**Low-profile robot that drives under racks and lifts them**

**Who and why**
- Warehouse operators who move loaded racks and trolleys by hand or tow truck. They want one machine that drives beneath a rack, raises it and carries it off.

**Racks and site**
- Under the racks: 215 mm clear height, 600 mm between legs
- Indoors, dry, 0 to 40 °C; concrete with 5 mm joints and 5% ramps
- Data Matrix codes are already on the floor
- Existing 48 V dock: two sprung pins 31 mm apart, 73 mm above the floor; the robot may stop 10 mm off

**Targets**
- Payload 400 kg, its centre up to 40 mm off the middle and 0.9 m high
- Lift stroke 60 mm in under 5 s, with rack feet at least 30 mm off the floor
- 1.7 m/s empty, 1.3 m/s loaded; stops within 2 m
- Turns on the spot within a 950 mm circle
- Ground clearance at least 20 mm
- Mass at most 110 kg
- 8 hours on a charge: a quarter of the time travelling loaded at 1 m/s, a quarter empty, the rest waiting
- One technician changes the battery in 15 minutes with hand tools

**Safety**
- ISO 3691-4, including work among people
- Emergency stop within reach from either side
- No finger trap at the lift from above or from the side

**Business**
- 300 a year
- Factory cost aim 8,000 euros; tooling at most 60,000 euros in all

**Maker**
- A mid-size vehicle builder with machining, sheet-metal, welding, printing and assembly shops. It buys from foundries, forges, extruders, plastics and rubber moulders, thermoformers, board assemblers and drive suppliers.

## Design

**What the brief turns into**

1. **Loads.** The lift raises 400 kg plus about 15 kg of its own platform and frame: 415 × 9.81 = 4.07 kN. The robot weighs 98 kg, so the wheels carry 498 kg, or 4.89 kN. With a rolling resistance of 0.02 (assumed), a 5% ramp takes 4,885 × 0.07 = 342 N.

2. **Height.** The platform's top lies at 191 mm. The stroke brings it to 251, so a rack with 215 mm beneath it rises 36 mm.

**Keeping grip, empty and full**

3. **Two driven wheels at the middle, steered by their speed difference.** Two steered drive units would also turn on the spot, but need two more motors and drives. The bumper corners sweep a circle of 823 mm.

4. **Rockers instead of springs.** Six rigid wheels would let a drive wheel hang over a dip. Springs strong enough for laden grip (1.78 kN) would lift the empty robot, which weighs 0.96 kN. So each drive wheel shares a rocker with a rear caster, 130 and 150 mm from the pivot. A rocking beam carries the front casters. With the load centred, the drive wheels then take about 36% of the weight when full, and no less when empty, and the body stands on three pivots.

5. **Wheel drive.** The ramp asks 342 × 0.07 / 2 = 12 N m of each wheel, and 17 when starting at 0.3 m/s². A 400 W, 1.27 N m servo motor with a 12:1 planetary reducer gives 14 rated and 43 peak. Its 2 N m brake holds 24. At 1.9 m/s the motor turns 3,110 rpm, of 3,500 allowed. The reducer sits in a hollow spindle, on which the hub runs on two 6814 bearings. The motors end 31 mm from the centre line, which leaves 62 mm between them for the floor camera. Six pins in rubber bushes pass only torque from the reducer's cap to the hub.

**Lifting 4 kN inside 125 mm**

6. **Levers driven by a crank.** Between the chassis pads (42) and the lift frame (167) there are 125 mm.
   - A scissor folded to 10° needs 4.07 / tan 10° = 23 kN of push.
   - Four screws each need their own nut and thrust bearing, and a belt to keep them in step.
   - Two cross shafts with 50 mm levers, swinging 37° each side of level, give exactly 60 mm. Two coupling rods tie them together.

7. **Crank torque.** The worst point is about 15° before half stroke. The load's torque is 4.07 × 50 × cos 15° = 197 N m. The drive rod acts at 42.7 mm, so it pulls 4.6 kN, or about 5.1 with friction. At the crank it acts at 29.4 mm: 135 N m, and roughly 18 more for friction. The 200:1 reducer is rated 160. The crank swings 166° and ends near both dead centres, so the load can hardly drive it back and the lift needs no end stops.

8. **Overhang.** The rod pulls 66 mm beyond the inner of the crank's two needle bearings, which stand 20 mm apart. The outer one takes 5.1 × 66 / 20 = 17 kN. These bearings sit in the reducer's bracket and spare the reducer.

9. **Cross shafts.** Hexagon bar, 25.4 mm across flats, in 42CrMo4. The far lever's 102 N m twists the front shaft by 6 mrad, or 0.3 mm at the lever's end.

10. **Side forces.** Three ground 20 mm rods run in acetal bushes. Each bush bears on a short land, because the chassis bends under load and the rods then lean in the bushes.

**One casting to hold it true**

11. **Chassis.** Ductile iron, sand-cast: a 15 mm slab with a keel 26 mm high between the motor rooms. Towers, pedestals and pads come with the casting, and all seats are machined in one holding. A weldment would need the same machining after many fitted pieces. Aluminium of the same section would sag about 2.4 times as far; the iron's sag is estimated at 0.8 mm.

12. **Platform.** Sand-cast A356, an 8 mm skin over ribs. Aluminium serves the mass limit here, where the ribs give the depth.

13. **Covers.** An injection tool for a shell about 480 × 520 mm would use up the tooling budget. Pressure-formed ABS needs only one-sided tools; the openings are routed.

**Fingers, feet and stops**

14. **Lift guard.** A steel skirt hangs from the frame inside a collar of the covers. The gap is 4 mm, and 8 mm of overlap remain at full lift.

15. **Stopping.** A lidar at each end watches the stopping field. From 1.9 m/s at 1.3 m/s² the robot needs 1.39 m, plus about 0.2 m of reaction. Laden, from 1.5 m/s at 0.8 m/s², it needs 1.41 m plus 0.15. Edge strips in the bumpers cover docking. Two stop buttons sit near the front, one on each side.

**Energy and wiring**

16. **Battery.** 48 V × 16 Ah = 768 Wh. Controls take about 50 W. Loaded travel adds 4,885 × 0.02 / 0.75 = 130 W, empty travel about 26. The brief's mix averages 89 W.

17. **Cables.** They run in 19 screwed saddles and in chassis pockets under the battery. Leads to the wheel motors have slack for ±3° of rocker swing. Cover leads are long enough to unplug after lifting the cover.

**How the pieces are made**

- Sand casting: chassis, rockers, caster beam, platform. Pattern costs suit 300 a year.
- Turning: spindles, hubs, caps, shafts, pins, short shoulder screws, guide bushes.
- Milling from bar or block: bearing blocks, reducer bracket, drive lever, sills. The crank is turned first.
- Laser-cut plate: lift levers, links, rods and the welded lift frame; eyes are finished afterwards.
- Laser-cut and bent sheet: skirts, brackets, guards, battery tray. No dies to pay for.
- Moulded rubber bumpers; powder-printed PA12 stop pockets and camera bezel.
- Bought: three identical servo motors, reducers, drives, casters, bearings, battery, sensors, safety controller.

**Assembly**

1. Fit bushes, dowels, buffers and bumpers to the chassis.
2. Build the rockers and beam aside; bolt them down from above.
3. Add the lift drive, then both cross shafts in their doweled blocks, then the rods.
4. Fit trays, end brackets and electronics.
5. Lower the lift frame into its guides, pin the links, screw on the skirts.
6. Fit sills, wheel guards and side brackets, then the covers.
7. Lower the battery through the frame's window and strap it.
8. Screw on the platform.

For service, six screws free the platform and four the battery straps. With the platform, the front cover and a sill off, a wheel pulls straight out after its cap and circlip.

**Check against the brief**

Where a line below says what must change, the model that follows still lacks it. Release waits for all of these changes.

| Target | Verdict |
|---|---|
| 400 kg | To be load-tested: by calculation the crank needs about 153 of 160 N m, a thin margin that rests on estimated friction |
| Load 40 mm off, 0.9 m high | To be tested; braking then needs a friction of up to about 0.4. If the spring brakes close while it reverses, even a load 40 mm aft may begin to tip the chassis, as brakes and rolling resistance slow it by 2 × 24 / 0.07 / 498 + 0.02 × 9.81 = 1.6 m/s². But laden it reverses at 0.3 m/s at most, and so stands still after 0.2 s. The load, 90 mm ahead of the rockers' pivots and 0.83 m above them, tips at (1.6 × 0.83 − 9.81 × 0.09) / 0.83² = 0.65 rad/s²: about 1° before it falls back, of the 3° to the buffers. Reversing down a 5% ramp, it takes 0.3 / (1.6 − 0.5) = 0.27 s to stop and may reach the buffers: whether the load stays up there has to be worked out before release |
| 60 mm in 5 s; feet 30 mm up | Met: 166° at 45°/s is 3.7 s; 36 mm less about 1 of sag |
| 215 × 600 mm opening | Met: 191 × 536 |
| 950 mm circle | Met: 823 |
| Speeds | Met: 1.9 and 1.5 m/s |
| Stop within 2 m | 1.6 m by calculation; to be tested |
| 5% ramp | To be tested: 12 of 14 N m by calculation, with an assumed rolling resistance |
| 5 mm joint | To be tested: the rear casters take about 970 N of 1,230, which needs a friction of 0.55 |
| Ground clearance | Met: 25 mm |
| 0 to 40 °C | Not shown: no fan cools the body. Its inside temperature at 40 °C, and whether the battery may charge at 0, have to be worked out |
| Data Matrix codes | To be tested: the floor camera sees 106 × 73 mm; the buyer must still tell the codes' size |
| Mass | Met: 98 kg |
| Dock | Met: pads 26 mm wide at the pins' centres, so a stop 10 mm off is still 3 inside the edge |
| 8 hours | Not shown: 768 / 89 = 8.6 h, but 8 hours leave only 7 W for lifts, starts, brake coils, converter loss and the pack's ageing. These have to be added up and the battery sized by them; to be tested |
| Battery in 15 minutes | To be tested |
| Stop buttons | Met in the open, one on each side. Missed beneath a rack, where a hand must reach in under it: people there also need a radio emergency stop that acts on the safety controller. Its receiver's room and wiring in the robot, and its extra cost, have to be worked out |
| No finger trap at the lift | Missed: the skirt guards the linkage, but as the platform comes down, the gap between its rim and the covers closes from 64 to 4 mm. Fingers can also enter from beneath, at the wheel openings. The rim needs a contact strip underneath that stops the lift and raises it again, and must be made shallower to fit it, which leaves the platform's overhanging nose to be checked for strength; the wheel openings need guards |
| ISO 3691-4 among people | Missed: the lidars are not certified safety scanners, so the robot needs a closed zone until certified ones replace them at both ends. Those are larger and dearer: their room in the covers and their cost have to be worked out |
| Cost | Not costed, neither the 8,000 euros a robot nor the 60,000 of tooling: suppliers' prices for both are still to be gathered; castings, formed covers, bent sheet and shared motors serve it |

Trade-offs I accept:
- The bumper stands only 9 mm proud, so it stops the robot in time only at docking speed; above that, people depend on certified scanners, which aren't in the model yet.
- A load more than about 150 mm aft tips the standing chassis onto its buffers.
- Without pauses, loaded travel lasts about 4 hours.
- A wheel motor comes out only with its rocker, in a workshop.

design.py (build123d, millimetres) builds the pieces and their assembly, and ends with product, the parts list, where each made piece names the folder of its shop programs. Its other words: bodies: what moves as one, the first standing still; joins: how the copies of a body hold; joints: a tree, each at 0 in the pose drawn; stops: copies that meet at the end of a range; loops: pins that close a linkage; couples: gears, screws, belts and cables; rolls: how it runs on the floor; cables: drawn only; order: each copy with the way it comes from, and how far; show: about six seconds of the product at work; along: threaded on before the wire is fixed; carries: the load of its use; yearly: how many are made in a year; spec: the ratings, loads, sizes and flows of such a product; drives: what moves each axis; tools: tool points with their payload. Part 1 of 4:

FILE: design.py
"""Low-profile under-rack lifting robot: 400 kg, 60 mm stroke. The nose points to -x; the robot's left side is -y."""
import math
from functools import cache

from build123d import *


# ---- Body outline and covers
HALF_L, HALF_W, END_R, CORNER_R = 382, 259, 650, 105
ARC_X = END_R - HALF_L  # each end is an arc about a point this far beyond the middle
HEM, DECK, TAIL, CROWN = 41, 120, 128, 155
SEAM_X, SEAM_GAP = 97.5, 2
RAMP_NOSE, RAMP_V, RAMP_LEAN = 298, 325, 30  # foot of the V-step: its nose, and where its flanks would meet
STEP_R = 567
COVER_WALL = 2.5  # after forming
COVER_DRAFT, COVER_EDGE = 1, 2  # draft and edge radius of the forming tool
COVER_INNER_EDGE, WELL_EDGE = 0.7, 1.5
COLLAR_TOP, COLLAR_LIP, COLLAR_INNER_EDGE = 180, 1.5, 1.2  # the covers rise round the lift's skirt, under the platform
WELL_D, WELL_DEPTH = 16, 7.5
FRONT_WELLS = [(-297, 214, DECK), (-116, 235, DECK), (78, 226, CROWN)]
REAR_WELLS = [(132, 226, CROWN), (343, 90, TAIL)]
FRONT_LIDAR_X, REAR_LIDAR_X, LIDAR_OPENING = -332, 344, 49
LIDAR_BASE, LIDAR_FOOT, LIDAR_SHOULDER, LIDAR_CAP, LIDAR_TOP, LIDAR_D = 44, 94, 119, 145, 152, 35
LIDAR_SEAL = (38, 50, 9)  # foam ring under the rear lidar's round opening: bore, outside and free height; it is squeezed to 6.5
LIGHT_H, LIGHT_PROUD, FRONT_LIGHT_Z, REAR_LIGHT_Z = 8, 1, 104.5, 52.5
FRONT_LIGHT_END, REAR_LIGHT_END = 67, 81  # degrees round the corner at which the slots' cutter stops
LIGHT_DEPTH, LIGHT_CUTTER, LED_T, GLUE = 6, 50, 1.6, 0.1
BEZEL_W, BEZEL_H, BEZEL_Z, BEZEL_DEPTH, BEZEL_SLOPE = 82, 31, 64, 7, 4.5
STOP_X, STOP_Z, STOP_POCKET, STOP_PANEL, STOP_FACE, STOP_D = -233, 96, 33, 242, 263, 29  # latched, the head still stands 5 proud of the cover, to be gripped and twisted
STOP_CROWN, STOP_NECK, STOP_COLLAR, STOP_EDGE = 6, (23, 3), 2, 1  # the head from its face inward, and its edge's radius
STOP_HOLE, STOP_NOTCH, STOP_WALL = 22.3, (3.2, 24.1), 2  # IEC 60947-5-1 mounting hole and its notch
STOP_PAD_W, STOP_RAMP = 50, (8, 4)  # the pocket's back, and the ramp that leads it past its bracket
NAME_PLATE_AT, NAME_PLATE, NAME_PLATE_T = (-200.5, -193.5), (82, 40), 0.76
PORT_W, PORT_H, PORT_Z = 156, 30, 73  # rear window for the charging contacts, switches and service socket
BUMPER_OUT, BUMPER_IN, BUMPER_START, BUMPER_BEVEL, BUMPER_BOTTOM = 9, 10, 163, 30, 29.5
BUMPER_TONGUE, BUMPER_TONGUE_T, BUMPER_SCREW_IN, SLEEVE_D, SLEEVE_L = 22, 3, 17, 6, 2.5

# ---- Platform
PLATFORM_TOP, PLATFORM_H, PLATFORM_HALF_W, PLATFORM_NOSE, PLATFORM_V, PLATFORM_R = 191, 32, 205, 275, 295, 552
PLATFORM_HOLES, PLATFORM_HOLE_D = [(-114, 142), (113, 142), (246, 88)], 7.5
PLATFORM_SKIN, PLATFORM_RIM, PLATFORM_SEAT = 8, 6, 180
STROKE = 60
EDGE_BREAK, MOUTH_BREAK = 0.4, 0.2  # on the cut edges of platform, sills and chassis that a hand meets, and on the platform's holes

# ---- Chassis
CLEARANCE, SLAB_TOP, SILL_HALF_L, SILL_FACE = 25, 40, 161, 258.5
LIP_T = 4  # the chassis' edge runs on under the bumpers
SILL_T, SILL_GAP, SILL_SCREWS, SILL_LUG, SILL_SEAT = 6, 2.5, [(-92, 244), (92, 244)], 16, 33
KEEL, KEEL_TOP = [(35, 28.5), (44, 14), (82, 14)], 66
RIB_XS, RIB_YS, RIB_TOPS = (-50, -43, -34.5), (72, 104, 174), (50, 44)  # the keel's ribs: front at root and tip, and back; their knees and end; their heights under the lift levers and at the end
CAMERA_WINDOW, PANE_SEAT, PANE_Z, PANE_T = (58, 40), (66, 46, 10), 45, 3  # the floor camera sees 106 x 73 of the floor
MOTOR_ROOM, MOTOR_FLOOR, MOTOR_FILLET = (-34, 34, 29, 192), 29, 3  # milled under each wheel's gearmotor
EYE_ROOM, EYE_FLOOR = (28, 104, 142.5), 37  # milled under each lift link's lower eye: its length and sides, and its floor
TOWER_FLAT, TOWER_FLAT_FOOT = 21, 66  # milled on the front tower, where the cross shaft passes
POCKET_FLOOR, PAD, CAST_DRAFT, CAST_STOCK, CAST_FILLET = 32, 42, 2, 3, 3

# ---- Wheels and floating suspension
WHEEL_R, WHEEL_FACE = 70, 250
WHEEL_W, TYRE_T = 35, 8
PIVOT_X, PIVOT_Y, BEAM_X, FLOAT = 130, 202, -277, 3  # the pivots of rockers and beam, and their swing each way
PIN_D, PIN_L, PIN_FLATS, PIN_SCREWS = 20, 76, 14, 29
PIVOT_HUB_D, PIVOT_HUB_W, PIVOT_BUSH_D, PIVOT_BUSH_L, PIVOT_FLANGE, PIVOT_PLAY = 42, 36, 23, 16.5, 1.5, 0.3
BUSH_BEND, BUSH_LEAD = {20: 1.5, 12: 1}, {20: 1.7, 12: 1.2}  # ISO 3547 flanged bushes by bore: radius under the flange, and the seat's chamfer
PIN_ROUND = PIVOT_HUB_W + 2 * PIVOT_FLANGE  # between a pivot pin's flats: it drops into the chassis' gap with the eye's play
PIVOT_GAP = PIN_ROUND + PIVOT_PLAY
RING_D, RING_Y, RING_W = 88, 196, 24  # the rocker's eye round the spindle
ARM_W, ARM_BOTTOM, ARM_TOP, ARM_NOSE, ARM_KNEE, ARM_FILLET, BEAM_W = 18, 62, 96, -68, 162, 2.5, 22
CASTER_X, CASTER_Y, CASTER_H, CASTER_D, CASTER_TRAIL, CASTER_ROOM = 280, 155, 82, 65, 16, 56
CASTER_WELL = 58.5  # radius of the chassis' milled wells: 2.7 clear of a swivelling caster at full float
BEAM_HALF, BEAM_STAGGER = 140, 9  # the left front caster runs ahead of the right one, so that they climb a step in turn
CASTER_PLATE, CASTER_BOLTS, CASTER_PILOT, CASTER_SUNK = 58, 38, 16, 6.5
BUFFER_D, BUFFER_H, BUFFER_STUD = 20, 10, 10
ROCKER_BUFFERS, BEAM_BUFFER_Y = [(-57, RING_Y), (205, 181)], 55
SPINDLE_D, SPINDLE_BORE, SPINDLE_END, SPINDLE_WALL, SPINDLE_COLLAR = 70, 61, 244.4, 6, 76
WHEEL_BEARING_D, WHEEL_BEARING_W, WHEEL_BEARINGS = 90, 10, (215, 226.5)  # bearings 6814
CAP_D, CAP_T, CAP_PCD, CAP_BOSS_D, CAP_BOSS_L = 118, 5, 104, 30, 17
CAP_FLOAT, CUSH_D, CUSH_L, CUSH_SQUEEZE = 0.5, 10, 10, 0.2  # the cap touches the hub only through six pins in rubber bushes
CAP_PIN_L, CAP_WASHER, CAP_SCREW, CAP_DRAW = 14, (22, 3.5), 5, 0.5  # the end screw draws the cap onto the shoulder of a shaft that stops short of the washer
MOTOR_SQUARE, MOTOR_L, MOTOR_PILOT, MOTOR_PCD, MOTOR_SHAFT = 60, 118, 50, 70, 14  # 60 mm servo flange
DRIVE_RATIO, REDUCER_FACE, REDUCER_L, REDUCER_PILOT, REDUCER_PCD, REDUCER_SHAFT = 12, 224, 75, 40, 52, 16
KEYS = {14: (5, 2), 16: (5, 2), 25: (8, 3)}  # DIN 6885 keys by shaft: width, and height over the shaft
PRESS, BEARING_PRESS, DOWEL_SEAT = 0.08, 0.02, 5.98  # interference of the spindle and of the wheels' outer rings (M7), and the hole that grips a dowel
DOWEL_SLOT = (8, 6.05)  # of each pair of dowels, one stands in a hole and the other in a slot that points at it

# ---- Lift
SHAFT_XS, SHAFT_Z, SHAFT_HEX, SHAFT_HALF, JOURNAL_D, HEX_PLAY = (-100, 72), 85, 25.4, 143, 20, 0.1
BLOCK_L, BLOCK_W, BLOCK_R, BLOCK_FOOT, BLOCK_SCREWS, BLOCK_PINS = 76, 17, 21, 56, 32, 15
BLOCK_NECK, BLOCK_FILLET, BRACKET_FILLET = 18, 3.5, 5
BLOCK_Y, JOURNAL_L = SHAFT_HALF + PIVOT_PLAY + PIVOT_FLANGE, 18  # each shaft floats between its bushes' flanges
DOG_D, DOG_L, DOG_SCREW_L = 4, 3, 12  # ISO 4028 set screws, whose points stand in holes of the shaft
LEVER_Y, LEVER_T, LEVER_HUB, EYE_D, LIFT_ARM, COUPLING_ARM = 125, 15.88, 46, 28, 50, 45
LINK_L, LINK_T, LINK_PLATE, LINK_W = 95, 12.4, 12.7, 16  # ground from plate, for 0.4 to 0.65 of end play in each eye
EYE_PIN, EYE_SHOULDER, EYE_HEAD, EYE_BUSH_D, EYE_BUSH_L, EYE_FLANGE = 12, 15.2, (18, 8), 14, 12, 1
EYE_WASHER = (18, 1.2)  # DIN 988
# Every shoulder screw stands in a bored seat, which takes its bending: its thread, the thread's length and the seat's depth
EYE_THREAD, EYE_THREAD_L, EYE_SUNK = 10, 16, 10  # ISO 7379, in the crank and the drive lever
SHORT_THREAD, SHORT_THREAD_L, SHORT_SUNK = 8, 8.5, 7  # within the plate of the lift levers and links
EYE_FIT, SHORT_RELIEF, EYE_KEY, LINK_WELL = EYE_PIN - 0.03, (6.4, 2), (6, 4.5), 20  # f7; the thread's relief, the socket, and the counterbore of a link's lower eye
CRANK_AT, CRANK_R, CRANK_Y, CRANK_T, CRANK_HUB, CRANK_SHAFT = (-190, 80), 30, 69, 26, 46, 25
NEEDLE_BORE, NEEDLE_D, NEEDLE_W, NEEDLE_LAND, NEEDLE_YS = 40, 55, 20, 45, (26, 46)  # bearings NKI 40/20
NEEDLE_PRESS, CRANK_PRESS = 0.01, 0.03  # their seats: K6 in the bracket, n5 on the crank
END_WASHER, END_WASHER_Y, END_WELL = (10.5, 30, 2.5), 73, 33  # ISO 7093, under the screw that draws the crank onto the reducer's shaft
DRIVE_ARM, DRIVE_ARM_ANGLE, DRIVE_ROD = 50, 130, 74
LIFT_RATIO, LIFT_REDUCER_D, LIFT_REDUCER_L, LIFT_FACE, LIFT_PILOT, LIFT_PCD = 200, 90, 122, 22, 60, 76
BRACKET_T, BRACKET_R, BRACKET_HALF, BRACKET_FOOT, BRACKET_TOE, BRACKET_PITCH = 46, 46, 66, 54, 18, 26
GUIDES, GUIDE_D, GUIDE_L, GUIDE_SOCKET = [(-60, 0), (185, -128), (185, 128)], 20, 130, 19
SOCKET_D, SOCKET_L, SOCKET_SPIGOT = 36, 15, 30
TOWER_D, TOWER_TOP, LINEAR_D, LINEAR_L, LINEAR_TOP = 43, 150, 32, 42, 145  # the towers, and their seats for the linear bushes
LINEAR_FIT, LINEAR_BUSH_L, LINEAR_EDGE = LINEAR_D - 0.1, LINEAR_L - 0.3, 0.5  # room for the acetal to grow when warm
LINEAR_BORE, LINEAR_LAND, LINEAR_MOUTH = GUIDE_D + 0.25, 16, GUIDE_D + 1.5  # each bush bears only on a land in its middle
TOWER_GROOVE, TOWER_CLIP_T = (33.7, 1.3), 1.2  # DIN 472 32 x 1.2
FRAME_T, FRAME_FRONT, FRAME_REAR, FRAME_HALF_W, FRAME_V, FRAME_CHAMFER = 12.7, -150, 253, 171, 268, (19, 67)
FRAME_WINDOW, STRAP_ROOM, LUG_W, LUG_TAB = (-38, 236, 102), 3, 40, (4, 18)
SKIRT_T, SKIRT_BOTTOM, SKIRT_SPLIT, SKIRT_GAP, SKIRT_SCREW_XS = 1.21, 112, 60, 4, (-70, 30, 90, 200)
FRAME_BOTTOM = PLATFORM_SEAT - FRAME_T
LEVER_SWING = 2 * math.degrees(math.asin(STROKE / 2 / LIFT_ARM))

# ---- Electrics and their mountings
SPACER_L, RIB_SPACER_L, STANDOFF_L, SHEET_T, BEND_R, BOARD_T = 65, 40, 8, 1.9, 2.5, 1.6
CLINCH = {4: (5.4, 7.9), 5: (6.4, 8.7)}  # self-clinching nuts: shank and body
STANDOFF_D = 4.2
TRAY_Z, TRAY, TRAY_POSTS, GROMMET_X, GROMMET_D = 110, (-54, 88, 100), [(-46, 60), (50, 29)], 42, 28
CONTROL_AT, CONTROL, COMPUTER_AT, COMPUTER = (26, -56), (120, 80), (26, 59), (120, 80, 40)
RELAY, RELAY_SPACER_L = (118, 84, 45), 12  # the safety relay stands on spacers over the control board
POWER_AT, POWER, BOARD_HOLES_IN = (295, 14), (80, 140), 4.5
FLOOR_CAMERA, FLOOR_CAMERA_PITCH = (40, 40, 45), (26, 0)
BATTERY_X, BATTERY, STRAP_XS, STRAP_W, STRAP_SCREW_Y = 162, (140, 196, 122), (150, 220), 18, 110
BATTERY_SHELF, BATTERY_SHELF_Y, BATTERY_HANDLE = (32, 60, 28), 50, (34, 110, 6)  # the plugs' recess, and the folding handle
STRAP_PAD, STRAP_PAD_FITTED = 4.5, 3
FRONT_BRACKET_X, FRONT_BRACKET_SCREWS = -322, [(-337, -51), (-337, 51)]
REAR_BRACKET_X, REAR_BRACKET_Z, REAR_BRACKET_SCREWS = 362, 48, [(256, 91), (328, 106)]
SIDE_BRACKET_Y, SIDE_BRACKET_SCREWS, SIDE_DRIVE_AT = 209, [(166, 224), (242, 224)], (204, 94)
SWITCH_BRACKET_Y, SWITCH_BRACKET_SCREWS, SWITCH_RADIUS, SWITCH_GAP, SWITCH_COVERED = 48, [(-74, 36), (-62, 36)], 30, 1, 1.5
STOP_BRACKET_T, STOP_BRACKET_R, STOP_BRACKET_W, STOP_BRACKET_SCREWS = 4.76, 7, 42, [(STOP_X - 8, 213), (STOP_X + 8, 213)]
STOP_FORK, STOP_FORK_FROM, STOP_SLOT, STOP_FLARE, STOP_GAP = 54, 62, 36, 4, 2.3  # the slot clears the nut's corners by 2.4 at any angle
GUARD_SIDE, GUARD_YS = [(100, SLAB_TOP), (76, SLAB_TOP), (76, 108), (32, 149.4)], (213, 251)
LIDAR_EARS, DEPTH_CAMERA, DEPTH_CAMERA_SCREW_Y = (4, 27), (44, 80, 26), 28
CHARGE_BLOCK, CHARGE_SCREWS, PANEL_YS, PANEL_SWITCH_WELL = (160, 38, 10), [(-54, -11), (54, -11)], (-66, -42, 42, 66), 21
CONTACT, CONTACT_Y, CONTACT_SEAT, CONTACT_STEM, TERMINAL_WINDOW = (26, 22, 8), 15.5, 6, (8, 6.3), (50, 20)
ANTENNA_AT, SWITCH_L = (-335, 120), 30
# Units with two ears: where they stand, their size, and the pitch of their screws along x and y
LIFT_DRIVE_AT, DRIVE, DRIVE_PITCH = (-175, 186), (70, 72, 28), (0, 82)
CONVERTER_AT, CONVERTER, CHOPPER_AT, CHOPPER, MODULE_PITCH = (-105, 190), (48, 44, 22), (-105, -190), (48, 44, 46), (58, 0)
SPEAKER_AT, SPEAKER, SPEAKER_PITCH = (-328, 89), (32, 34, 30), (0, 44)
CONTACTOR_AT, CONTACTOR, CONTACTOR_PITCH = (296, -76), (42, 30, 34), (52, 0)
EAR_T = 3
# Cable saddles: their windows, where each one's screw stands, and the bearing from there to its bail
SADDLE_WINDOWS, SADDLE_T, SADDLE_SEAT, SADDLE_REACH = {"Large": (24, 14), "Small": (20, 11)}, 2, 5, 10
LARGE_SADDLES = [(-262, -68, SLAB_TOP, 0), (-124, -124, POCKET_FLOOR, 90), (-106, -24, POCKET_FLOOR, -90), (-102, 96, POCKET_FLOOR, 90)]
FLOOR_SADDLES = [(-130, -38, POCKET_FLOOR, 90), (-109, -76, POCKET_FLOOR, 0), (-142, -222, SLAB_TOP, 180), (-186, 131, SLAB_TOP, 180), (92, -202, SLAB_TOP, 90), (92, 202, SLAB_TOP, -90)]
SIDE_SADDLES, NOSE_SADDLES, CORNER_POST, TAIL_POST = [(96, 132), (248, 120)], [(-50, 74), (50, 74)], (272, 222), (274, 90)

PITCH = {3: 0.5, 4: 0.7, 5: 0.8, 6: 1, 8: 1.25, 10: 1.5}
CLEARANCE_HOLE = {3: 3.4, 4: 4.5, 5: 5.5, 6: 6.6, 8: 9}
UP, DOWN = (0, 0, 1), (0, 0, -1)
BASE = (Align.CENTER, Align.CENTER, Align.MIN)


def tan(degrees):
    return math.tan(math.radians(degrees))


def polar(radius, degrees, about=(0, 0)):
    return about[0] + radius * math.cos(math.radians(degrees)), about[1] + radius * math.sin(math.radians(degrees))


def bearing_to(a, b):
    return math.degrees(math.atan2(b[1] - a[1], b[0] - a[0]))


def both(points):
    """Each point, and its image on the other side of the robot."""
    return [(p[0], side * p[1], *p[2:]) for p in points for side in (-1, 1)]


def pair(middle, pitch):
    return [(middle[0] + side * pitch[0] / 2, middle[1] + side * pitch[1] / 2) for side in (-1, 1)]


def square(half):
    return [(i * half, j * half) for i in (-1, 1) for j in (-1, 1)]


def block(x0, x1, y0, y1, z0, z1, mode=Mode.ADD):
    with Locations(((x0 + x1) / 2, (y0 + y1) / 2, (z0 + z1) / 2)):
        Box(abs(x1 - x0), abs(y1 - y0), abs(z1 - z0), mode=mode)


def turned(profile, places=((0, 0, 0),), along=UP, mode=Mode.ADD):
    """Revolves the profile [(diameter, height), ...] about the way along, at each place."""
    with BuildPart() as body:
        with BuildSketch(Plane.XZ):
            Polygon(*[(d / 2, h) for d, h in profile], align=None)
        revolve(axis=Axis.Z)
    add([Plane(place, z_dir=along) * body.part for place in places], mode=mode)


def rod(d, length, places=((0, 0, 0),), along=UP, mode=Mode.ADD):
    turned([(0, 0), (d, 0), (d, length), (0, length)], places, along, mode)


def drilled(d, depth, places, along=DOWN):
    rod(d, depth, places, along, Mode.SUBTRACT)


def tapped(size, depth, places, along=DOWN, mode=Mode.SUBTRACT):
    """A thread at its major diameter, and the tap drill's two pitches beyond it."""
    core, end = round(size - PITCH[size] + 0.01, 1), depth + 2 * PITCH[size]
    turned([(0, 0), (size, 0), (size, depth), (core, depth), (core, end), (0, end)], places, along, mode)


def seat(d, depth, places, along=DOWN, lead=0.5, mode=Mode.SUBTRACT):
    """A bore with a lead-in chamfer."""
    turned([(0, 0), (d + 2 * lead, 0), (d, lead), (d, depth), (0, depth)], places, along, mode)


def slot_seat(depth, at, along, lead=0.5):
    """A dowel's slot along x, with a lead-in chamfer."""
    mouth = Plane(at, x_dir=(1, 0, 0), z_dir=along)
    with BuildSketch(mouth.offset(lead)) as slot:
        SlotOverall(*DOWEL_SLOT)
    extrude(slot.sketch, depth - lead, mode=Mode.SUBTRACT)
    extrude(slot.sketch, lead, dir=-mouth.z_dir, taper=-45, mode=Mode.SUBTRACT)


def at_height(points, z):
    return [(p[0], p[1], z) for p in points]


@cache
def boss(d, height, stock=0):
    """A cast boss, standing on z = 0: drafted, with a fillet at its root."""
    root, blend = d / 2 + height * tan(CAST_DRAFT), min(CAST_FILLET, height - 0.5)
    with BuildPart() as body:
        with BuildSketch(Plane.XZ) as section:
            Polygon((0, -1), (root + blend, -1), (root + blend, 0), (root, 0), (d / 2 - stock * tan(CAST_DRAFT), height + stock), (0, height + stock), align=None)
            fillet(section.vertices().sort_by_distance((root, 0, 0))[0], blend)
        revolve(axis=Axis.Z)
    return body.part


def cast_rib(outline, height, stock=0):
    """A drafted rib or pad with a fillet at its root, standing on z = 0."""
    blend = min(2.5, height - 0.2)
    with BuildPart() as body:
        with BuildSketch():
            add(outline)
            offset(amount=blend + 0.2)
        extrude(amount=-1)
        extrude(outline, height + stock, dir=UP, taper=CAST_DRAFT)
        fillet(body.edges(Select.LAST).group_by(Axis.Z)[0], blend)
    return body.part


def cast_pocket(outline, mouth, floor):
    """The sand that forms a drafted pocket with a filleted floor."""
    way = 1 if floor > mouth else -1
    with BuildPart() as sand:
        extrude(Pos(0, 0, mouth) * outline, abs(floor - mouth), dir=(0, 0, way), taper=CAST_DRAFT)
        fillet(sand.edges().group_by(Axis.Z)[-1 if way > 0 else 0], CAST_FILLET)
    return sand.part


def rounded(points, radius):
    with BuildSketch() as outline:
        Polygon(*points, align=None)
        if outline.face().normal_at().Z < 0:
            Polygon(*points[::-1], align=None, mode=Mode.REPLACE)
        fillet(outline.vertices(), radius)
    return outline.sketch


def hull(circles):
    """The outline that a band takes round circles [(x, y, diameter), ...], given counter-clockwise."""
    touches = []
    for (x0, y0, d0), (x1, y1, d1) in zip(circles, circles[1:] + circles[:1]):
        out = math.degrees(math.atan2(y1 - y0, x1 - x0) - math.acos((d0 - d1) / 2 / math.hypot(x1 - x0, y1 - y0)))
        touches += [polar(d0 / 2, out, (x0, y0)), polar(d1 / 2, out, (x1, y1))]
    with BuildSketch() as outline:
        Polygon(*touches, align=None)
        for x, y, d in circles:
            with Locations((x, y)):
                Circle(d / 2)
    return outline.sketch


def folded(line, thickness=SHEET_T, radius=BEND_R):
    """The section of a bent sheet whose middle follows the points."""
    with BuildSketch() as section:
        with BuildLine():
            FilletPolyline(*line, radius=radius + thickness / 2)
        trace(line_width=thickness)
    return section.sketch


def panel(x0, x1, y0, y1, radius):
    with BuildSketch() as outline:
        with Locations(((x0 + x1) / 2, (y0 + y1) / 2)):
            RectangleRounded(abs(x1 - x0), abs(y1 - y0), radius)
    return outline.sketch


# ======== Covers, lights, bumpers and platform

CORNER_Y = HALF_W - CORNER_R
CORNER_X = math.sqrt((END_R - CORNER_R) ** 2 - CORNER_Y**2) - ARC_X
CORNER_START = math.degrees(math.asin(CORNER_Y / (END_R - CORNER_R)))  # where the end arc runs into the corner


def plan(inset=0):
    """The body's outline at the hem, or one that far inside it."""
    join = polar(END_R - inset, CORNER_START, (-ARC_X, 0))
    middle, side = polar(CORNER_R - inset, 45, (CORNER_X, CORNER_Y)), HALF_W - inset
    with BuildSketch() as outline:
        with BuildLine():
            for i in (1, -1):
                ThreePointArc((i * join[0], -join[1]), (i * (HALF_L - inset), 0), (i * join[0], join[1]))
                Line((-CORNER_X, i * side), (CORNER_X, i * side))
                for j in (1, -1):
                    ThreePointArc((i * join[0], j * join[1]), (i * middle[0], j * middle[1]), (i * CORNER_X, j * side))
        make_face()
    return outline.sketch


def lean(z):
    """How far the covers' wall has leaned in at that height."""
    return (z - HEM) * tan(COVER_DRAFT)


def frame_corners(out=0):
    """The lift frame's corners on the right side, front to rear; the skirt and the covers' collar follow them."""
    corners = [(FRAME_FRONT, FRAME_V + FRAME_FRONT), (FRAME_HALF_W - FRAME_V, FRAME_HALF_W), (FRAME_REAR - FRAME_CHAMFER[0], FRAME_HALF_W), (FRAME_REAR, FRAME_HALF_W - FRAME_CHAMFER[1])]
    ways = [90, *(bearing_to(a, b) for a, b in zip(corners, corners[1:])), -90]
    return [polar(out / math.cos(math.radians(before - after) / 2), (before + after) / 2 + 90, corner) for corner, before, after in zip(corners, ways, ways[1:])]


def frame_outline(out=0):
    corners = frame_corners(out)
    return rounded([(x, -y) for x, y in corners] + corners[::-1], BEND_R + out)


def tail_cut(wall):
    """All that lies over the tail deck, behind the curved step."""
    foot, axis = STEP_R - ARC_X - wall, Axis((-ARC_X, 0, 0), UP)
    with BuildPart() as cut:
        with BuildSketch(Plane.XZ) as section:
            Polygon((foot, TAIL - wall), (HALF_L + 20, TAIL - wall), (HALF_L + 20, CROWN + 1), (foot - (CROWN + 1 - TAIL) * tan(COVER_DRAFT), CROWN + 1), align=None)
            fillet(section.vertices().sort_by_distance((foot, TAIL, 0))[0], COVER_EDGE + wall)
        revolve(axis=axis, revolution_arc=70)
    return cut.part.rotate(axis, -35)


def is_ridge(solid, edge):
    """Whether two faces meet there in an outside corner."""
    at = edge @ 0.5
    faces = [face for face in solid.faces() if edge in face.edges()]
    if len(faces) < 2:
        return False
    first, second = (face.normal_at(at) for face in faces)
    return first.get_angle(second) > 5 and not solid.is_inside(at + (first - second).normalized() * 0.2)


@cache
def cover_form(wall, bottom):
    """The body's outside, or the room that a wall leaves inside it."""
    back, radius = wall * tan(45 - RAMP_LEAN / 2), COVER_INNER_EDGE if wall else COVER_EDGE
    nose, apex = back - RAMP_NOSE, back * math.sqrt(2) - RAMP_V
    with BuildPart() as form:
        extrude(Pos(0, 0, bottom) * plan(wall + lean(bottom)), CROWN - wall - bottom, taper=COVER_DRAFT)
        with BuildPart(mode=Mode.SUBTRACT) as ramp:
            with BuildSketch(Plane.XY.offset(DECK - wall)):
                Polygon((nose, apex - nose), (nose, nose - apex), (0, -apex), (0, 400), (-450, 400), (-450, -400), (0, -400), (0, apex), align=None)
            extrude(amount=CROWN - DECK + 1, taper=-RAMP_LEAN)
            fillet([e for e in ramp.edges() if e.bounding_box().size.Z > 1 and abs(e.center().Y) < HALF_W / 2], radius)
            fillet([e for e in ramp.edges().group_by(Axis.Z)[0] if abs(e.center().Y) < HALF_W and e.center().X > -HALF_L], COVER_EDGE + wall)
        add(tail_cut(wall), mode=Mode.SUBTRACT)
        fillet([e for e in form.edges() if e.bounding_box().min.Z > DECK - wall - 1 and is_ridge(form.part, e)], radius)
        with BuildPart():  # the plinth whose wall is left as the collar
            out = SKIRT_T + SKIRT_GAP + COLLAR_LIP + COVER_WALL - wall + (COLLAR_TOP - CROWN + wall) * tan(COVER_DRAFT)
            plinth = extrude(Pos(0, 0, CROWN - wall) * frame_outline(out), COLLAR_TOP - CROWN, dir=UP, taper=COVER_DRAFT)
            fillet(plinth.edges().group_by(Axis.Z)[-1], COLLAR_INNER_EDGE if wall else COVER_EDGE)
        fillet(form.faces().filter_by(Plane.XY).group_by(Axis.Z)[-2][0].inner_wires()[0].edges(), COVER_EDGE + wall)
        with BuildPart(mode=Mode.PRIVATE) as well:
            Cone(WELL_D / 2 - 0.4 + wall, WELL_D / 2 + wall, WELL_DEPTH + 0.1, align=BASE)
            fillet(well.edges().sort_by(Axis.Z)[0], WELL_EDGE + wall)
        add([Pos(x, y, z - WELL_DEPTH - wall) * well.part for x, y, z in both(FRONT_WELLS + REAR_WELLS)], mode=Mode.SUBTRACT)
    return form.part


def light_path(front):
    """Where the middle of the cutter runs for the front light's slot, or for the right rear one's."""
    out = LIGHT_CUTTER / 2 - LIGHT_DEPTH - lean(FRONT_LIGHT_Z if front else REAR_LIGHT_Z)
    corner = [polar(CORNER_R + out, a, (CORNER_X, CORNER_Y)) for a in (FRONT_LIGHT_END if front else REAR_LIGHT_END, 45, CORNER_START)]
    with BuildLine() as path:
        if front:
            for side in (-1, 1):
                ThreePointArc(*[(-x, side * y) for x, y in corner])
            ThreePointArc((-corner[2][0], -corner[2][1]), (-HALF_L - out, 0), (-corner[2][0], corner[2][1]))
        else:
            ThreePointArc(*corner)
    return Wire(path.edges())


def light_slot(front, play=0):
    with BuildSketch() as slot:
        SlotArc(light_path(front), LIGHT_CUTTER - 2 * play)
    return slot.sketch


def diffuser_outline(front):
    with BuildSketch() as outline:
        add(light_slot(front, GLUE))
        add(plan(lean(FRONT_LIGHT_Z if front else REAR_LIGHT_Z) - LIGHT_PROUD), mode=Mode.INTERSECT)
    return outline.sketch


def cover_shell(front):
    """One cover as formed and trimmed, with the openings that both have."""
    with BuildPart() as cover:
        add(cover_form(0, HEM))
        add(cover_form(COVER_WALL, HEM - 5), mode=Mode.SUBTRACT)
        split(bisect_by=Plane.YZ.offset(SEAM_X + (-1 if front else 1) * SEAM_GAP / 2), keep=Keep.BOTTOM if front else Keep.TOP)
        extrude(Pos(0, 0, CROWN) * frame_outline(SKIRT_T + SKIRT_GAP), COLLAR_TOP - CROWN, dir=UP, mode=Mode.SUBTRACT)
        with BuildSketch(Plane.XY.offset(DECK - 5)):
            with Locations((FRONT_LIDAR_X if front else REAR_LIDAR_X, 0)):
                if front:
                    RectangleRounded(LIDAR_OPENING, LIDAR_OPENING, 2)
                else:
                    Circle(LIDAR_SEAL[0] / 2)
        extrude(amount=20, mode=Mode.SUBTRACT)
        drilled(CLEARANCE_HOLE[5], WELL_DEPTH + 5, both(FRONT_WELLS if front else REAR_WELLS))
    return cover.part


def make_front_cover():
    with BuildPart() as cover:
        add(cover_shell(True))
        extrude(Pos(0, 0, FRONT_LIGHT_Z) * light_slot(True), LIGHT_H / 2, both=True, mode=Mode.SUBTRACT)
        with BuildSketch(Plane.YZ.offset(-HALF_L)):
            with Locations((0, BEZEL_Z)):
                SlotOverall(BEZEL_W, BEZEL_H)
        extrude(amount=10, mode=Mode.SUBTRACT)
        with BuildSketch(Plane.XZ):
            with Locations((STOP_X, STOP_Z)):
                RectangleRounded(STOP_POCKET, STOP_POCKET, 2)
        extrude(amount=HALF_W, both=True, mode=Mode.SUBTRACT)
        with BuildSketch(Plane.XY.offset(DECK)):
            with Locations(NAME_PLATE_AT):
                RectangleRounded(*NAME_PLATE, 2)
        extrude(amount=-NAME_PLATE_T, mode=Mode.SUBTRACT)
    return cover.part


def make_rear_cover():
    with BuildPart() as cover:
        add(cover_shell(False))
        for slot in (light_slot(False), light_slot(False).mirror(Plane.XZ)):
            extrude(Pos(0, 0, REAR_LIGHT_Z) * slot, LIGHT_H / 2, both=True, mode=Mode.SUBTRACT)
        with BuildSketch(Plane.YZ.offset(HALF_L)):
            with Locations((0, PORT_Z)):
                RectangleRounded(PORT_W, PORT_H, 6)
        extrude(amount=-12, mode=Mode.SUBTRACT)
    return cover.part


def make_diffuser(front):
    with BuildPart() as diffuser:
        extrude(diffuser_outline(front), LIGHT_H - 2 * GLUE, dir=UP)
    return diffuser.part


def make_front_diffuser():
    return make_diffuser(True)


def make_rear_diffuser():
    return make_diffuser(False)


def make_led_strip(front):
    """Lies along the back of its diffuser."""
    inset = lean(FRONT_LIGHT_Z if front else REAR_LIGHT_Z) + LIGHT_DEPTH - GLUE
    with BuildPart() as strip:
        with BuildSketch():
            add(light_slot(front, GLUE - LED_T))
            add(plan(inset), mode=Mode.INTERSECT)
        extrude(amount=LIGHT_H - 2 * GLUE)
    return strip.part


BEZEL_BACK = -HALF_L + BEZEL_DEPTH + 1  # the window's front face
WINDOW, WINDOW_T = (BEZEL_W - 8, BEZEL_H - 8), 2


def make_camera_bezel():
    mouth = BEZEL_W - 3, BEZEL_H - 3
    with BuildPart() as bezel:
        with BuildSketch(Plane.YZ.offset(-HALF_L - 1)):
            with Locations((0, BEZEL_Z)):
                SlotOverall(BEZEL_W - 4 * GLUE, BEZEL_H - 4 * GLUE)
        extrude(amount=BEZEL_DEPTH + 2 + WINDOW_T)
        extrude(Pos(0, 0, HEM) * plan(-0.3), DECK - HEM, taper=COVER_DRAFT, mode=Mode.INTERSECT)
        with BuildPart():  # gluing flange behind the wall
            with BuildSketch(Plane.YZ.offset(-HALF_L)):
                with Locations((0, BEZEL_Z)):
                    SlotOverall(BEZEL_W + 6, BEZEL_H + 3)
            extrude(amount=BEZEL_DEPTH + 1 + WINDOW_T)
            extrude(Pos(0, 0, HEM) * plan(COVER_WALL + GLUE), DECK - HEM, taper=COVER_DRAFT, mode=Mode.INTERSECT)
        for x, less in ((-HALF_L - 1, -1), (BEZEL_BACK, BEZEL_SLOPE)):
            with BuildSketch(Plane.YZ.offset(x)):
                with Locations((0, BEZEL_Z)):
                    SlotOverall(mouth[0] - 2 * less, mouth[1] - 2 * less)
        loft(ruled=True, mode=Mode.SUBTRACT)
        with BuildSketch(Plane.YZ.offset(BEZEL_BACK)):
            with Locations((0, BEZEL_Z)):
                SlotOverall(WINDOW[0] + 0.5, WINDOW[1] + 0.5)
        extrude(amount=WINDOW_T, mode=Mode.SUBTRACT)
    return bezel.part


def make_camera_window():
    with BuildPart() as window:
        with BuildSketch():
            SlotOverall(*WINDOW)
        extrude(amount=WINDOW_T)
    return window.part


def make_stop_pocket():
    """Glued behind the cover's square opening, and backed by the stop bracket; z points outward from the button's panel."""
    wall, depth = STOP_WALL, HALF_W - lean(STOP_Z) - COVER_WALL - STOP_PANEL
    with BuildPart() as pocket:
        with BuildSketch(Plane.XY.offset(-wall)):
            RectangleRounded(STOP_POCKET + 2 * wall, STOP_POCKET + 2 * wall, 3)
        extrude(amount=depth + wall + 1)
        with BuildSketch(Plane.XY.offset(depth - wall - 0.5)):  # flange
            with Locations((0, -2)):
                RectangleRounded(STOP_POCKET + 8, STOP_POCKET + 10, 3)
        extrude(amount=wall + 1.5)
        with BuildSketch(Plane.YZ):  # pad and ramp
            half, (run, rise) = STOP_POCKET / 2 + wall, STOP_RAMP
            Polygon((half, -wall), (half, rise), (-half - run, rise), (-half - run, rise - wall), (-half, -wall), align=None)
        extrude(amount=STOP_PAD_W / 2, both=True)
        split(bisect_by=Plane((0, 0, depth), z_dir=(0, tan(COVER_DRAFT), 1)), keep=Keep.BOTTOM)
        with BuildSketch():
            RectangleRounded(STOP_POCKET, STOP_POCKET, 2)
        extrude(amount=depth + 1, mode=Mode.SUBTRACT)
        drilled(STOP_HOLE, wall, [(0, 0, 0)])
        block(-STOP_NOTCH[0] / 2, STOP_NOTCH[0] / 2, 0, STOP_NOTCH[1] - STOP_HOLE / 2, -wall, 0, Mode.SUBTRACT)
    return pocket.part


def make_name_plate():
    with BuildPart() as plate:
        with BuildSketch():
            RectangleRounded(NAME_PLATE[0] - 0.4, NAME_PLATE[1] - 0.4, 2)
        extrude(amount=NAME_PLATE_T)
    return plate.part


BUMPER_TOP, BUMPER_MID = HEM - 0.5, (HEM - 0.5 + BUMPER_BOTTOM) / 2
BUMPER_GROOVE, BUMPER_CELLS = (3.5, 7.5, 7), (-6, 2, 8)  # for the contact strip, against the chassis, and for overtravel in front of it: their sides and depths
BUMPER_RIB, BUMPER_RIB_SLANT, BUMPER_RIBS = 2.5, 30, (2, 5, 7)  # how many stand on a side, on a corner and on half the end
GROOVE_START, GROOVE_TOP, STRIP_H = BUMPER_START + BUMPER_BEVEL + 3, BUMPER_BOTTOM + BUMPER_GROOVE[2], 6
EDGE_LEAD = (206, HALF_W - 6)  # where the strip's lead rises through the bumper
BUMPER_SCREWS = both([(180, HALF_W - BUMPER_SCREW_IN), polar(CORNER_R - BUMPER_SCREW_IN, 78, (CORNER_X, CORNER_Y)), polar(CORNER_R - BUMPER_SCREW_IN, 28, (CORNER_X, CORNER_Y)), polar(END_R - BUMPER_SCREW_IN, 3, (-ARC_X, 0))])


def end_band(outer, inner, start=BUMPER_START):
    """The band between two insets of the outline, round the rear end."""
    with BuildSketch() as band:
        add(plan(outer))
        add(plan(inner), mode=Mode.SUBTRACT)
        with Locations((start, 0)):
            Rectangle(HALF_L, 2 * HALF_L, align=(Align.MIN, Align.CENTER), mode=Mode.INTERSECT)
    return band.sketch


def bumper_body():
    inner = BUMPER_IN - 0.5
    with BuildPart() as bumper:
        extrude(Pos(0, 0, BUMPER_BOTTOM) * plan(-BUMPER_OUT), BUMPER_TOP - BUMPER_BOTTOM)
        fillet(bumper.edges().filter_by(Plane.XY), 5.3)
        extrude(Pos(0, 0, BUMPER_TOP) * plan(COVER_WALL + 2), SLAB_TOP + BUMPER_TONGUE_T - BUMPER_TOP)
        extrude(Pos(0, 0, CLEARANCE) * plan(inner), SLAB_TOP - CLEARANCE, mode=Mode.SUBTRACT)
        extrude(Pos(0, 0, CLEARANCE) * plan(BUMPER_TONGUE), HEM, mode=Mode.SUBTRACT)
        tip, far = HALF_W - inner + 3, HALF_W + BUMPER_OUT + 1
        with BuildSketch():
            Polygon((BUMPER_START, -tip), (BUMPER_START + BUMPER_BEVEL, -far), (HALF_L + 20, -far), (HALF_L + 20, far), (BUMPER_START + BUMPER_BEVEL, far), (BUMPER_START, tip), align=None)
        extrude(amount=DECK, mode=Mode.INTERSECT)
    return bumper.part


def bumper_cells():
    """The slanted ribs between the cells pass a touch straight to the contact strip, and then fold over while the robot stops."""
    (outer, inner, _), (on_side, on_corner, on_end) = BUMPER_CELLS, BUMPER_RIBS
    inset, corner = (outer + inner) / 2, (CORNER_X, CORNER_Y)
    ribs = [(CORNER_X - (CORNER_X - GROOVE_START) * (k + 0.5) / (on_side + 0.5), HALF_W - inset, 90) for k in range(on_side)]
    ribs += [(*polar(CORNER_R - inset, a, corner), a) for a in (CORNER_START + (90 - CORNER_START) * (k + 0.5) / on_corner for k in range(on_corner))]
    ribs += [(*polar(END_R - inset, a, (-ARC_X, 0)), a) for a in (CORNER_START * (k + 0.5) / on_end for k in range(on_end))]
    with BuildSketch() as cells:
        add(end_band(outer, inner, GROOVE_START))
        with Locations(*[Location((x, side * y), side * (way + BUMPER_RIB_SLANT)) for x, y, way in ribs for side in (-1, 1)]):
            Rectangle(2 * (inner - outer), BUMPER_RIB, mode=Mode.SUBTRACT)
    return cells.sketch


def make_bumper():
    with BuildPart() as bumper:
        add(bumper_body())
        extrude(Pos(0, 0, BUMPER_BOTTOM) * end_band(*BUMPER_GROOVE[:2], GROOVE_START), BUMPER_GROOVE[2], dir=UP, mode=Mode.SUBTRACT)
        extrude(Pos(0, 0, BUMPER_BOTTOM) * bumper_cells(), BUMPER_CELLS[2], dir=UP, mode=Mode.SUBTRACT)
        drilled(2.8, HEM, [(*EDGE_LEAD, GROOVE_TOP)], UP)
        drilled(SLEEVE_D, BUMPER_TONGUE_T, at_height(BUMPER_SCREWS, SLAB_TOP + BUMPER_TONGUE_T))
    return bumper.part


def make_edge_sensor():
    with BuildPart() as sensor:
        extrude(Pos(0, 0, GROOVE_TOP) * end_band(*BUMPER_GROOVE[:2], GROOVE_START + 1), STRIP_H, dir=DOWN)
    return sensor.part


def clamp_strip_outline():
    with BuildSketch() as outline:
        add(end_band(2 * BUMPER_SCREW_IN - BUMPER_TONGUE, BUMPER_TONGUE, BUMPER_START + 2))
        with Locations(*BUMPER_SCREWS):
            Circle(CLEARANCE_HOLE[4] / 2, mode=Mode.SUBTRACT)
    return outline.sketch


def make_clamp_strip():
    with BuildPart() as strip:
        extrude(clamp_strip_outline(), SHEET_T, dir=UP)
    return strip.part


PLATFORM_DOWELS = [(-114, -108), (60, 150)]  # in the hole, and in the slot
BULKHEAD_X = FRAME_FRONT - 13  # the rib across the platform's nose


def dowel_slot():
    with BuildSketch() as slot:
        with Locations(PLATFORM_DOWELS[1]):
            SlotOverall(*DOWEL_SLOT, rotation=bearing_to(*PLATFORM_DOWELS))
    return slot.sketch


def platform_outline(inset=0):
    nose, apex, side, radius = inset - PLATFORM_NOSE, inset * math.sqrt(2) - PLATFORM_V, PLATFORM_HALF_W - inset, PLATFORM_R - inset
    corner = math.sqrt(radius**2 - side**2) - ARC_X
    with BuildSketch() as outline:
        with BuildLine():
            Polyline((corner, side), (apex + side, side), (nose, nose - apex), (nose, apex - nose), (apex + side, -side), (corner, -side))
            ThreePointArc((corner, -side), (radius - ARC_X, 0), (corner, side))
        make_face()
    return outline.sketch

def platform_casting(stock=0):
    """Rim and ribs stand under a flat skin; bosses carry it on the lift frame."""
    rim_edge, under, rib = PLATFORM_TOP - PLATFORM_H, PLATFORM_TOP - PLATFORM_SKIN, PLATFORM_RIM
    with BuildSketch() as bays:
        add(platform_outline(PLATFORM_RIM))
        with Locations((BULKHEAD_X, 0)):
            Rectangle(rib, 2 * PLATFORM_HALF_W, align=(Align.MAX, Align.CENTER), mode=Mode.SUBTRACT)
            with Locations((0, -38), (0, 38)):
                Rectangle(PLATFORM_NOSE, rib, align=(Align.MAX, Align.CENTER), mode=Mode.SUBTRACT)
        fillet(bays.vertices(), 6)
    with BuildPart() as platform:
        extrude(Pos(0, 0, PLATFORM_TOP + stock) * platform_outline(-stock * tan(1)), PLATFORM_H + stock, dir=DOWN, taper=1)  # draft
        add([cast_pocket(bay, rim_edge, under) for bay in bays.faces()], mode=Mode.SUBTRACT)
        with Locations(*at_height(both(PLATFORM_HOLES) + PLATFORM_DOWELS, under)):
            add(boss(16, under - PLATFORM_SEAT, stock), rotation=(180, 0, 0))
    return platform.part


def make_platform():
    with BuildPart() as platform:
        add(platform_casting())
        chamfer(platform.edges().group_by(Axis.Z)[-1], EDGE_BREAK)
        drilled(CLEARANCE_HOLE[4], PLATFORM_H, at_height(both(PLATFORM_HOLES), PLATFORM_TOP))
        seat(PLATFORM_HOLE_D, 7.5, at_height(both(PLATFORM_HOLES), PLATFORM_TOP), lead=MOUTH_BREAK)
        seat(6, 6, at_height(PLATFORM_DOWELS[:1], PLATFORM_SEAT), UP)
        extrude(Pos(0, 0, PLATFORM_SEAT) * dowel_slot(), 6, dir=UP, mode=Mode.SUBTRACT)
        extrude(Pos(0, 0, PLATFORM_SEAT + 0.5) * dowel_slot(), 0.5, dir=DOWN, taper=-45, mode=Mode.SUBTRACT)
    return platform.part


# ======== Chassis

BEAM_ENDS = [(side * BEAM_STAGGER, side * BEAM_HALF) for side in (-1, 1)]
CASTERS = [(BEAM_X + x, y) for x, y in BEAM_ENDS] + both([(CASTER_X, CASTER_Y)])
PIVOTS = [(PIVOT_X, -PIVOT_Y, 90), (PIVOT_X, PIVOT_Y, 90), (BEAM_X, 0, 0)]  # middle of each pin, and its bearing from +x
PEDESTAL_W, PEDESTAL_FLOOR, CHANNEL = 36, 46, WHEEL_R - PIN_FLATS / 2
PIVOT_SCREWS = [polar(side * PIN_SCREWS, way, (x, y)) for x, y, way in PIVOTS for side in (-1, 1)]
BLOCKS = both([(x, BLOCK_Y + BLOCK_W / 2) for x in SHAFT_XS])
BLOCK_BOLTS = [(x + side * BLOCK_SCREWS, y) for x, y in BLOCKS for side in (-1, 1)]
BLOCK_DOWELS = [(x + side * BLOCK_PINS, y) for x, y in BLOCKS for side in (-1, 1)]
BRACKET_DOWELS = pair((CRANK_AT[0], LIFT_FACE + BRACKET_T / 2 + 1), (2 * BRACKET_HALF - BRACKET_TOE, 0))
BRACKET_BOLTS = [p for dowel in BRACKET_DOWELS for p in pair(dowel, (0, BRACKET_PITCH))]
STRAP_SCREWS = both([(x, STRAP_SCREW_Y) for x in STRAP_XS])
M5_PADS = STRAP_SCREWS + FRONT_BRACKET_SCREWS + both(SIDE_BRACKET_SCREWS + STOP_BRACKET_SCREWS)
SADDLE_HOLES = [saddle[:3] for saddle in LARGE_SADDLES + FLOOR_SADDLES] + both([(*CORNER_POST, SLAB_TOP)])
M4_PADS = SWITCH_BRACKET_SCREWS + pair(LIFT_DRIVE_AT, DRIVE_PITCH) + pair(CONVERTER_AT, MODULE_PITCH) + pair(CHOPPER_AT, MODULE_PITCH) + pair(SPEAKER_AT, SPEAKER_PITCH)
REAR_FEET = at_height(both(REAR_BRACKET_SCREWS), REAR_BRACKET_Z)
SPACER_FEET = [(x, y, z - WELL_DEPTH - COVER_WALL - SPACER_L) for x, y, z in both(FRONT_WELLS + REAR_WELLS) if z < CROWN] + at_height(both(TRAY_POSTS[1:]), TRAY_Z - SPACER_L)
RIB_FEET = at_height(both(TRAY_POSTS[:1]), TRAY_Z - RIB_SPACER_L)  # the tray's front posts stand on the keel's ribs
BUFFER_FEET = [(x, y, round(ARM_BOTTOM - BUFFER_H - (reach + BUFFER_D / 2) * tan(FLOAT), 1)) for x, y, reach in
               both([(x, y, abs(x - PIVOT_X)) for x, y in ROCKER_BUFFERS]) + [(BEAM_X + x * BEAM_BUFFER_Y / BEAM_HALF, y * BEAM_BUFFER_Y / BEAM_HALF, BEAM_BUFFER_Y) for x, y in BEAM_ENDS]]
LONG_PADS = [(x, y, BLOCK_L - 4, BLOCK_W) for x, y in BLOCKS] + [(x, y, BRACKET_TOE, BRACKET_T - 6) for x, y in BRACKET_DOWELS]
POCKETS = [(-216, -162, -200, 122, 22), (92, 340, -11, 11, 8), (-142, -92, -132, 14, 8), (-118, -60, 50, 132, 8), (-84, -60, -132, -36, 8)] + [
    (x0, x1, side * y0, side * y1, 8) for x0, x1, y0, y1 in ((-31, 31, 32, 195), (64, 340, 19, 48), (62, 244, 56, 98)) for side in (-1, 1)]
MOTOR_ROOMS = [(*MOTOR_ROOM[:2], side * MOTOR_ROOM[2], side * MOTOR_ROOM[3], 10) for side in (-1, 1)]
EYE_ROOMS = [(x - EYE_ROOM[0] / 2, x + EYE_ROOM[0] / 2, side * EYE_ROOM[1], side * EYE_ROOM[2], 6.5) for x in (polar(LIFT_ARM, LEVER_SWING / 2)[0] + x for x in SHAFT_XS) for side in (-1, 1)]
PANE_ROOM = (-PANE_SEAT[0] / 2, PANE_SEAT[0] / 2, -PANE_SEAT[1] / 2, PANE_SEAT[1] / 2, PANE_SEAT[2])
WHEEL_WINDOW, RING_WINDOW, CHASSIS_SIDE = (70, 211), (42, 180), SILL_FACE - SILL_T - SILL_GAP
SILL_REBATES = [(x - SILL_LUG / 2 - 5, x + SILL_LUG / 2 + 5, y - math.copysign(SILL_LUG / 2 + 1, y), math.copysign(CHASSIS_SIDE + 6, y)) for x, y in both(SILL_SCREWS)]
BUMPER_BOLTS = BUMPER_SCREWS + [(-x, -y) for x, y in BUMPER_SCREWS]
# The holes that are tapped through once the seats are milled: their size, and where each comes out on top
THROUGH_THREADS = [(8, at_height(BRACKET_BOLTS, PAD)), (6, at_height(BLOCK_BOLTS, PAD)), (5, at_height(M5_PADS, PAD) + at_height(both(SILL_SCREWS), SILL_SEAT) + SADDLE_HOLES), (4, at_height(M4_PADS, PAD))]


@cache
def long_boss(length, width, height, stock):
    return cast_rib(panel(-length / 2, length / 2, -width / 2, width / 2, 5), height, stock)


def keel():
    """Carries the bending between the motors' rooms, on both sides of the floor camera's window. A rib ahead of each room holds up the front bearing block, and so spares the room's thin floor."""
    (root, tip, back), (high, low, end) = RIB_XS, RIB_YS
    half = [(root, high), (tip, low), (tip, end), (back, end), (back, KEEL[0][1]), *KEEL]
    with BuildSketch() as outline:
        Polygon(*[(x, -y) for x, y in half], *half[::-1], align=None)
        fillet(outline.vertices().filter_by(lambda v: abs(v.Y) <= low), 5)
        fillet(outline.vertices().filter_by(lambda v: abs(v.Y) > low + 5), 4)
    slope = [(high, KEEL_TOP), (low, RIB_TOPS[0]), (end, RIB_TOPS[1]), (end, KEEL_TOP)]
    with BuildPart() as body:
        add(Pos(0, 0, SLAB_TOP) * cast_rib(outline.sketch, KEEL_TOP - SLAB_TOP))
        with BuildSketch(Plane.YZ.offset(root)) as slopes:
            Polygon(*slope, align=None)
            fillet(slopes.vertices().sort_by_distance((low, RIB_TOPS[0], 0))[0], 40)
            mirror(about=Plane.YZ)
        extrude(amount=back - root, mode=Mode.SUBTRACT)
    return body.part


def chassis_casting(stock=0):
    with BuildSketch() as outline:
        add(plan(BUMPER_IN))
        RectangleRounded(2 * SILL_HALF_L + 2, 2 * CHASSIS_SIDE, 1.5)
    (half, inner), (ring, ring_inner), outer = WHEEL_WINDOW, RING_WINDOW, SILL_FACE + 10
    well = [(-ring, ring_inner), (ring, ring_inner), (ring, inner), (half, inner), (half, outer), (-half, outer), (-half, inner), (-ring, inner)]
    bosses = [(*p, TOWER_TOP, TOWER_D) for p in GUIDES] + [(*p, PAD, 12) for p in M5_PADS + M4_PADS] + [(*p, 13) for p in SPACER_FEET + RIB_FEET + REAR_FEET] + [(*p, BUFFER_D) for p in BUFFER_FEET]
    with BuildPart() as chassis:
        extrude(Pos(0, 0, CLEARANCE) * outline.sketch, SLAB_TOP - CLEARANCE, taper=1)
        with BuildSketch(Plane.XY.offset(CLEARANCE)) as lips:
            add(plan(HALF_W - SILL_FACE))
            Rectangle(2 * SILL_HALF_L + 3, 2 * HALF_W, mode=Mode.SUBTRACT)
            fillet(lips.vertices().filter_by_position(Axis.X, -SILL_HALF_L - 2, SILL_HALF_L + 2), 1.5)
        extrude(amount=LIP_T, taper=CAST_DRAFT)
        wheel_wells = [Pos(0, 0, SLAB_TOP) * rounded([(x, side * y) for x, y in well], 4) for side in (-1, 1)]
        extrude([w.face() for w in wheel_wells], SLAB_TOP - CLEARANCE, dir=DOWN, taper=CAST_DRAFT, mode=Mode.SUBTRACT)
        add([cast_pocket(panel(*pocket), SLAB_TOP, POCKET_FLOOR) for pocket in POCKETS], mode=Mode.SUBTRACT)
        add([Location((x, y, SLAB_TOP), (0, 0, way)) * long_boss(PIN_L + 2, PEDESTAL_W + 2, WHEEL_R - SLAB_TOP, stock) for x, y, way in PIVOTS]
            + [Pos(x, y, SLAB_TOP) * long_boss(length, width, PAD - SLAB_TOP, stock) for x, y, length, width in LONG_PADS]
            + [Pos(x, y, SLAB_TOP) * boss(d, top - SLAB_TOP, stock) for x, y, top, d in bosses])
        add(keel())
        with BuildSketch(Plane.XY.offset(CLEARANCE)):
            RectangleRounded(*CAMERA_WINDOW, 8)
        extrude(amount=KEEL_TOP - CLEARANCE, taper=-1.5, mode=Mode.SUBTRACT)
        cored = CASTER_WELL - CAST_STOCK
        turned([(0, 0), (2 * cored, 0), (2 * (cored + 20 * tan(CAST_DRAFT)), 20), (0, 20)], at_height(CASTERS, CLEARANCE), mode=Mode.SUBTRACT)
    return chassis.part


def make_chassis():
    with BuildPart(mode=Mode.PRIVATE) as machining:
        extrude([(Pos(0, 0, MOTOR_FLOOR) * panel(*room)).face() for room in MOTOR_ROOMS], KEEL_TOP - MOTOR_FLOOR, dir=UP)
        fillet(machining.edges().group_by(Axis.Z)[0], MOTOR_FILLET)
        with Locations(*[Location((x, y, 0), (0, 0, way)) for x, y, way in PIVOTS]):
            with Locations((0, 0, PEDESTAL_FLOOR)):
                Box(PIVOT_GAP, PEDESTAL_W + 4, WHEEL_R, align=BASE)
            with Locations((0, 0, CHANNEL)):
                Box(PIN_L + 2, PIN_D, PIN_FLATS, align=BASE)
        extrude([(Pos(0, 0, SILL_SEAT) * panel(*rebate, 5)).face() for rebate in SILL_REBATES], SLAB_TOP - SILL_SEAT, dir=UP)
        extrude(Pos(0, 0, PANE_Z) * panel(*PANE_ROOM), KEEL_TOP - PANE_Z, dir=UP)
        extrude([(Pos(0, 0, EYE_FLOOR) * panel(*room)).face() for room in EYE_ROOMS], PAD - EYE_FLOOR, dir=UP)
        block(GUIDES[0][0] - TOWER_D, GUIDES[0][0] - TOWER_FLAT, -TOWER_FLAT, TOWER_FLAT, TOWER_FLAT_FOOT, TOWER_TOP)
        tapped(8, 19, at_height(PIVOT_SCREWS, CHANNEL), mode=Mode.ADD)
        seat(LINEAR_D, TOWER_TOP - LINEAR_TOP + LINEAR_L, at_height(GUIDES, TOWER_TOP), mode=Mode.ADD)
        rod(*TOWER_GROOVE, at_height(GUIDES, LINEAR_TOP))
        seat(GUIDE_D + 2, TOWER_TOP - CLEARANCE, at_height(GUIDES, CLEARANCE), UP, EDGE_BREAK, Mode.ADD)
        for d, places in (*THROUGH_THREADS, (4, BUMPER_BOLTS), (2 * CASTER_WELL, CASTERS)):
            seat(d, PAD - CLEARANCE, at_height(places, CLEARANCE), UP, EDGE_BREAK, Mode.ADD)
        seat(DOWEL_SEAT, 8, at_height(BLOCK_DOWELS + BRACKET_DOWELS, PAD), mode=Mode.ADD)
        tapped(5, 10, SPACER_FEET + RIB_FEET + REAR_FEET, mode=Mode.ADD)
        tapped(6, BUFFER_STUD + 1, BUFFER_FEET, mode=Mode.ADD)
    with BuildPart() as chassis:
        add(chassis_casting())
        add(machining.part, mode=Mode.SUBTRACT)
    return chassis.part


def pane_outline():
    with BuildSketch() as outline:
        RectangleRounded(PANE_SEAT[0] - 0.6, PANE_SEAT[1] - 0.6, PANE_SEAT[2])
    return outline.sketch


def make_floor_window():
    """Keeps the floor's dust from the camera and out of the body."""
    with BuildPart() as pane:
        extrude(pane_outline(), PANE_T)
    return pane.part


def sill_outline():
    """The right one; the left one is the same piece, turned round."""
    inner = SILL_FACE - SILL_T
    with BuildSketch() as outline:
        add(panel(-SILL_HALF_L, SILL_HALF_L, inner, SILL_FACE, 1.5))
        for x, y in SILL_SCREWS:
            add(panel(x - SILL_LUG / 2, x + SILL_LUG / 2, y - SILL_LUG / 2, SILL_FACE, 5))
        fillet([v for v in outline.vertices() if abs(v.Y - inner) < 0.01 and any(abs(abs(v.X - x) - SILL_LUG / 2) < 0.01 for x, _ in SILL_SCREWS)], 3.5)
    return outline.sketch


def make_sill():
    with BuildPart() as sill:
        extrude(Pos(0, 0, CLEARANCE) * sill_outline(), SLAB_TOP - CLEARANCE, dir=UP)
        block(-SILL_HALF_L, SILL_HALF_L, 0, SILL_FACE - SILL_T, CLEARANCE, SILL_SEAT, Mode.SUBTRACT)
        levels = sill.faces().filter_by(Plane.XY).sort_by(Axis.Z)
        chamfer(levels[0].edges() + levels[-1].edges(), EDGE_BREAK)
        drilled(CLEARANCE_HOLE[5], SLAB_TOP - SILL_SEAT, at_height(SILL_SCREWS, SLAB_TOP))
    return sill.part


# ======== Rockers, beam and wheels

ARM_LINE = [(ARM_NOSE + ARM_W / 2, RING_Y), (ARM_KNEE, RING_Y), (CASTER_X, CASTER_Y)]
CASTER_HOLES = square(CASTER_BOLTS / 2)


def caster_bolts(x, y):
    return [(x + u, y + v) for u, v in CASTER_HOLES]
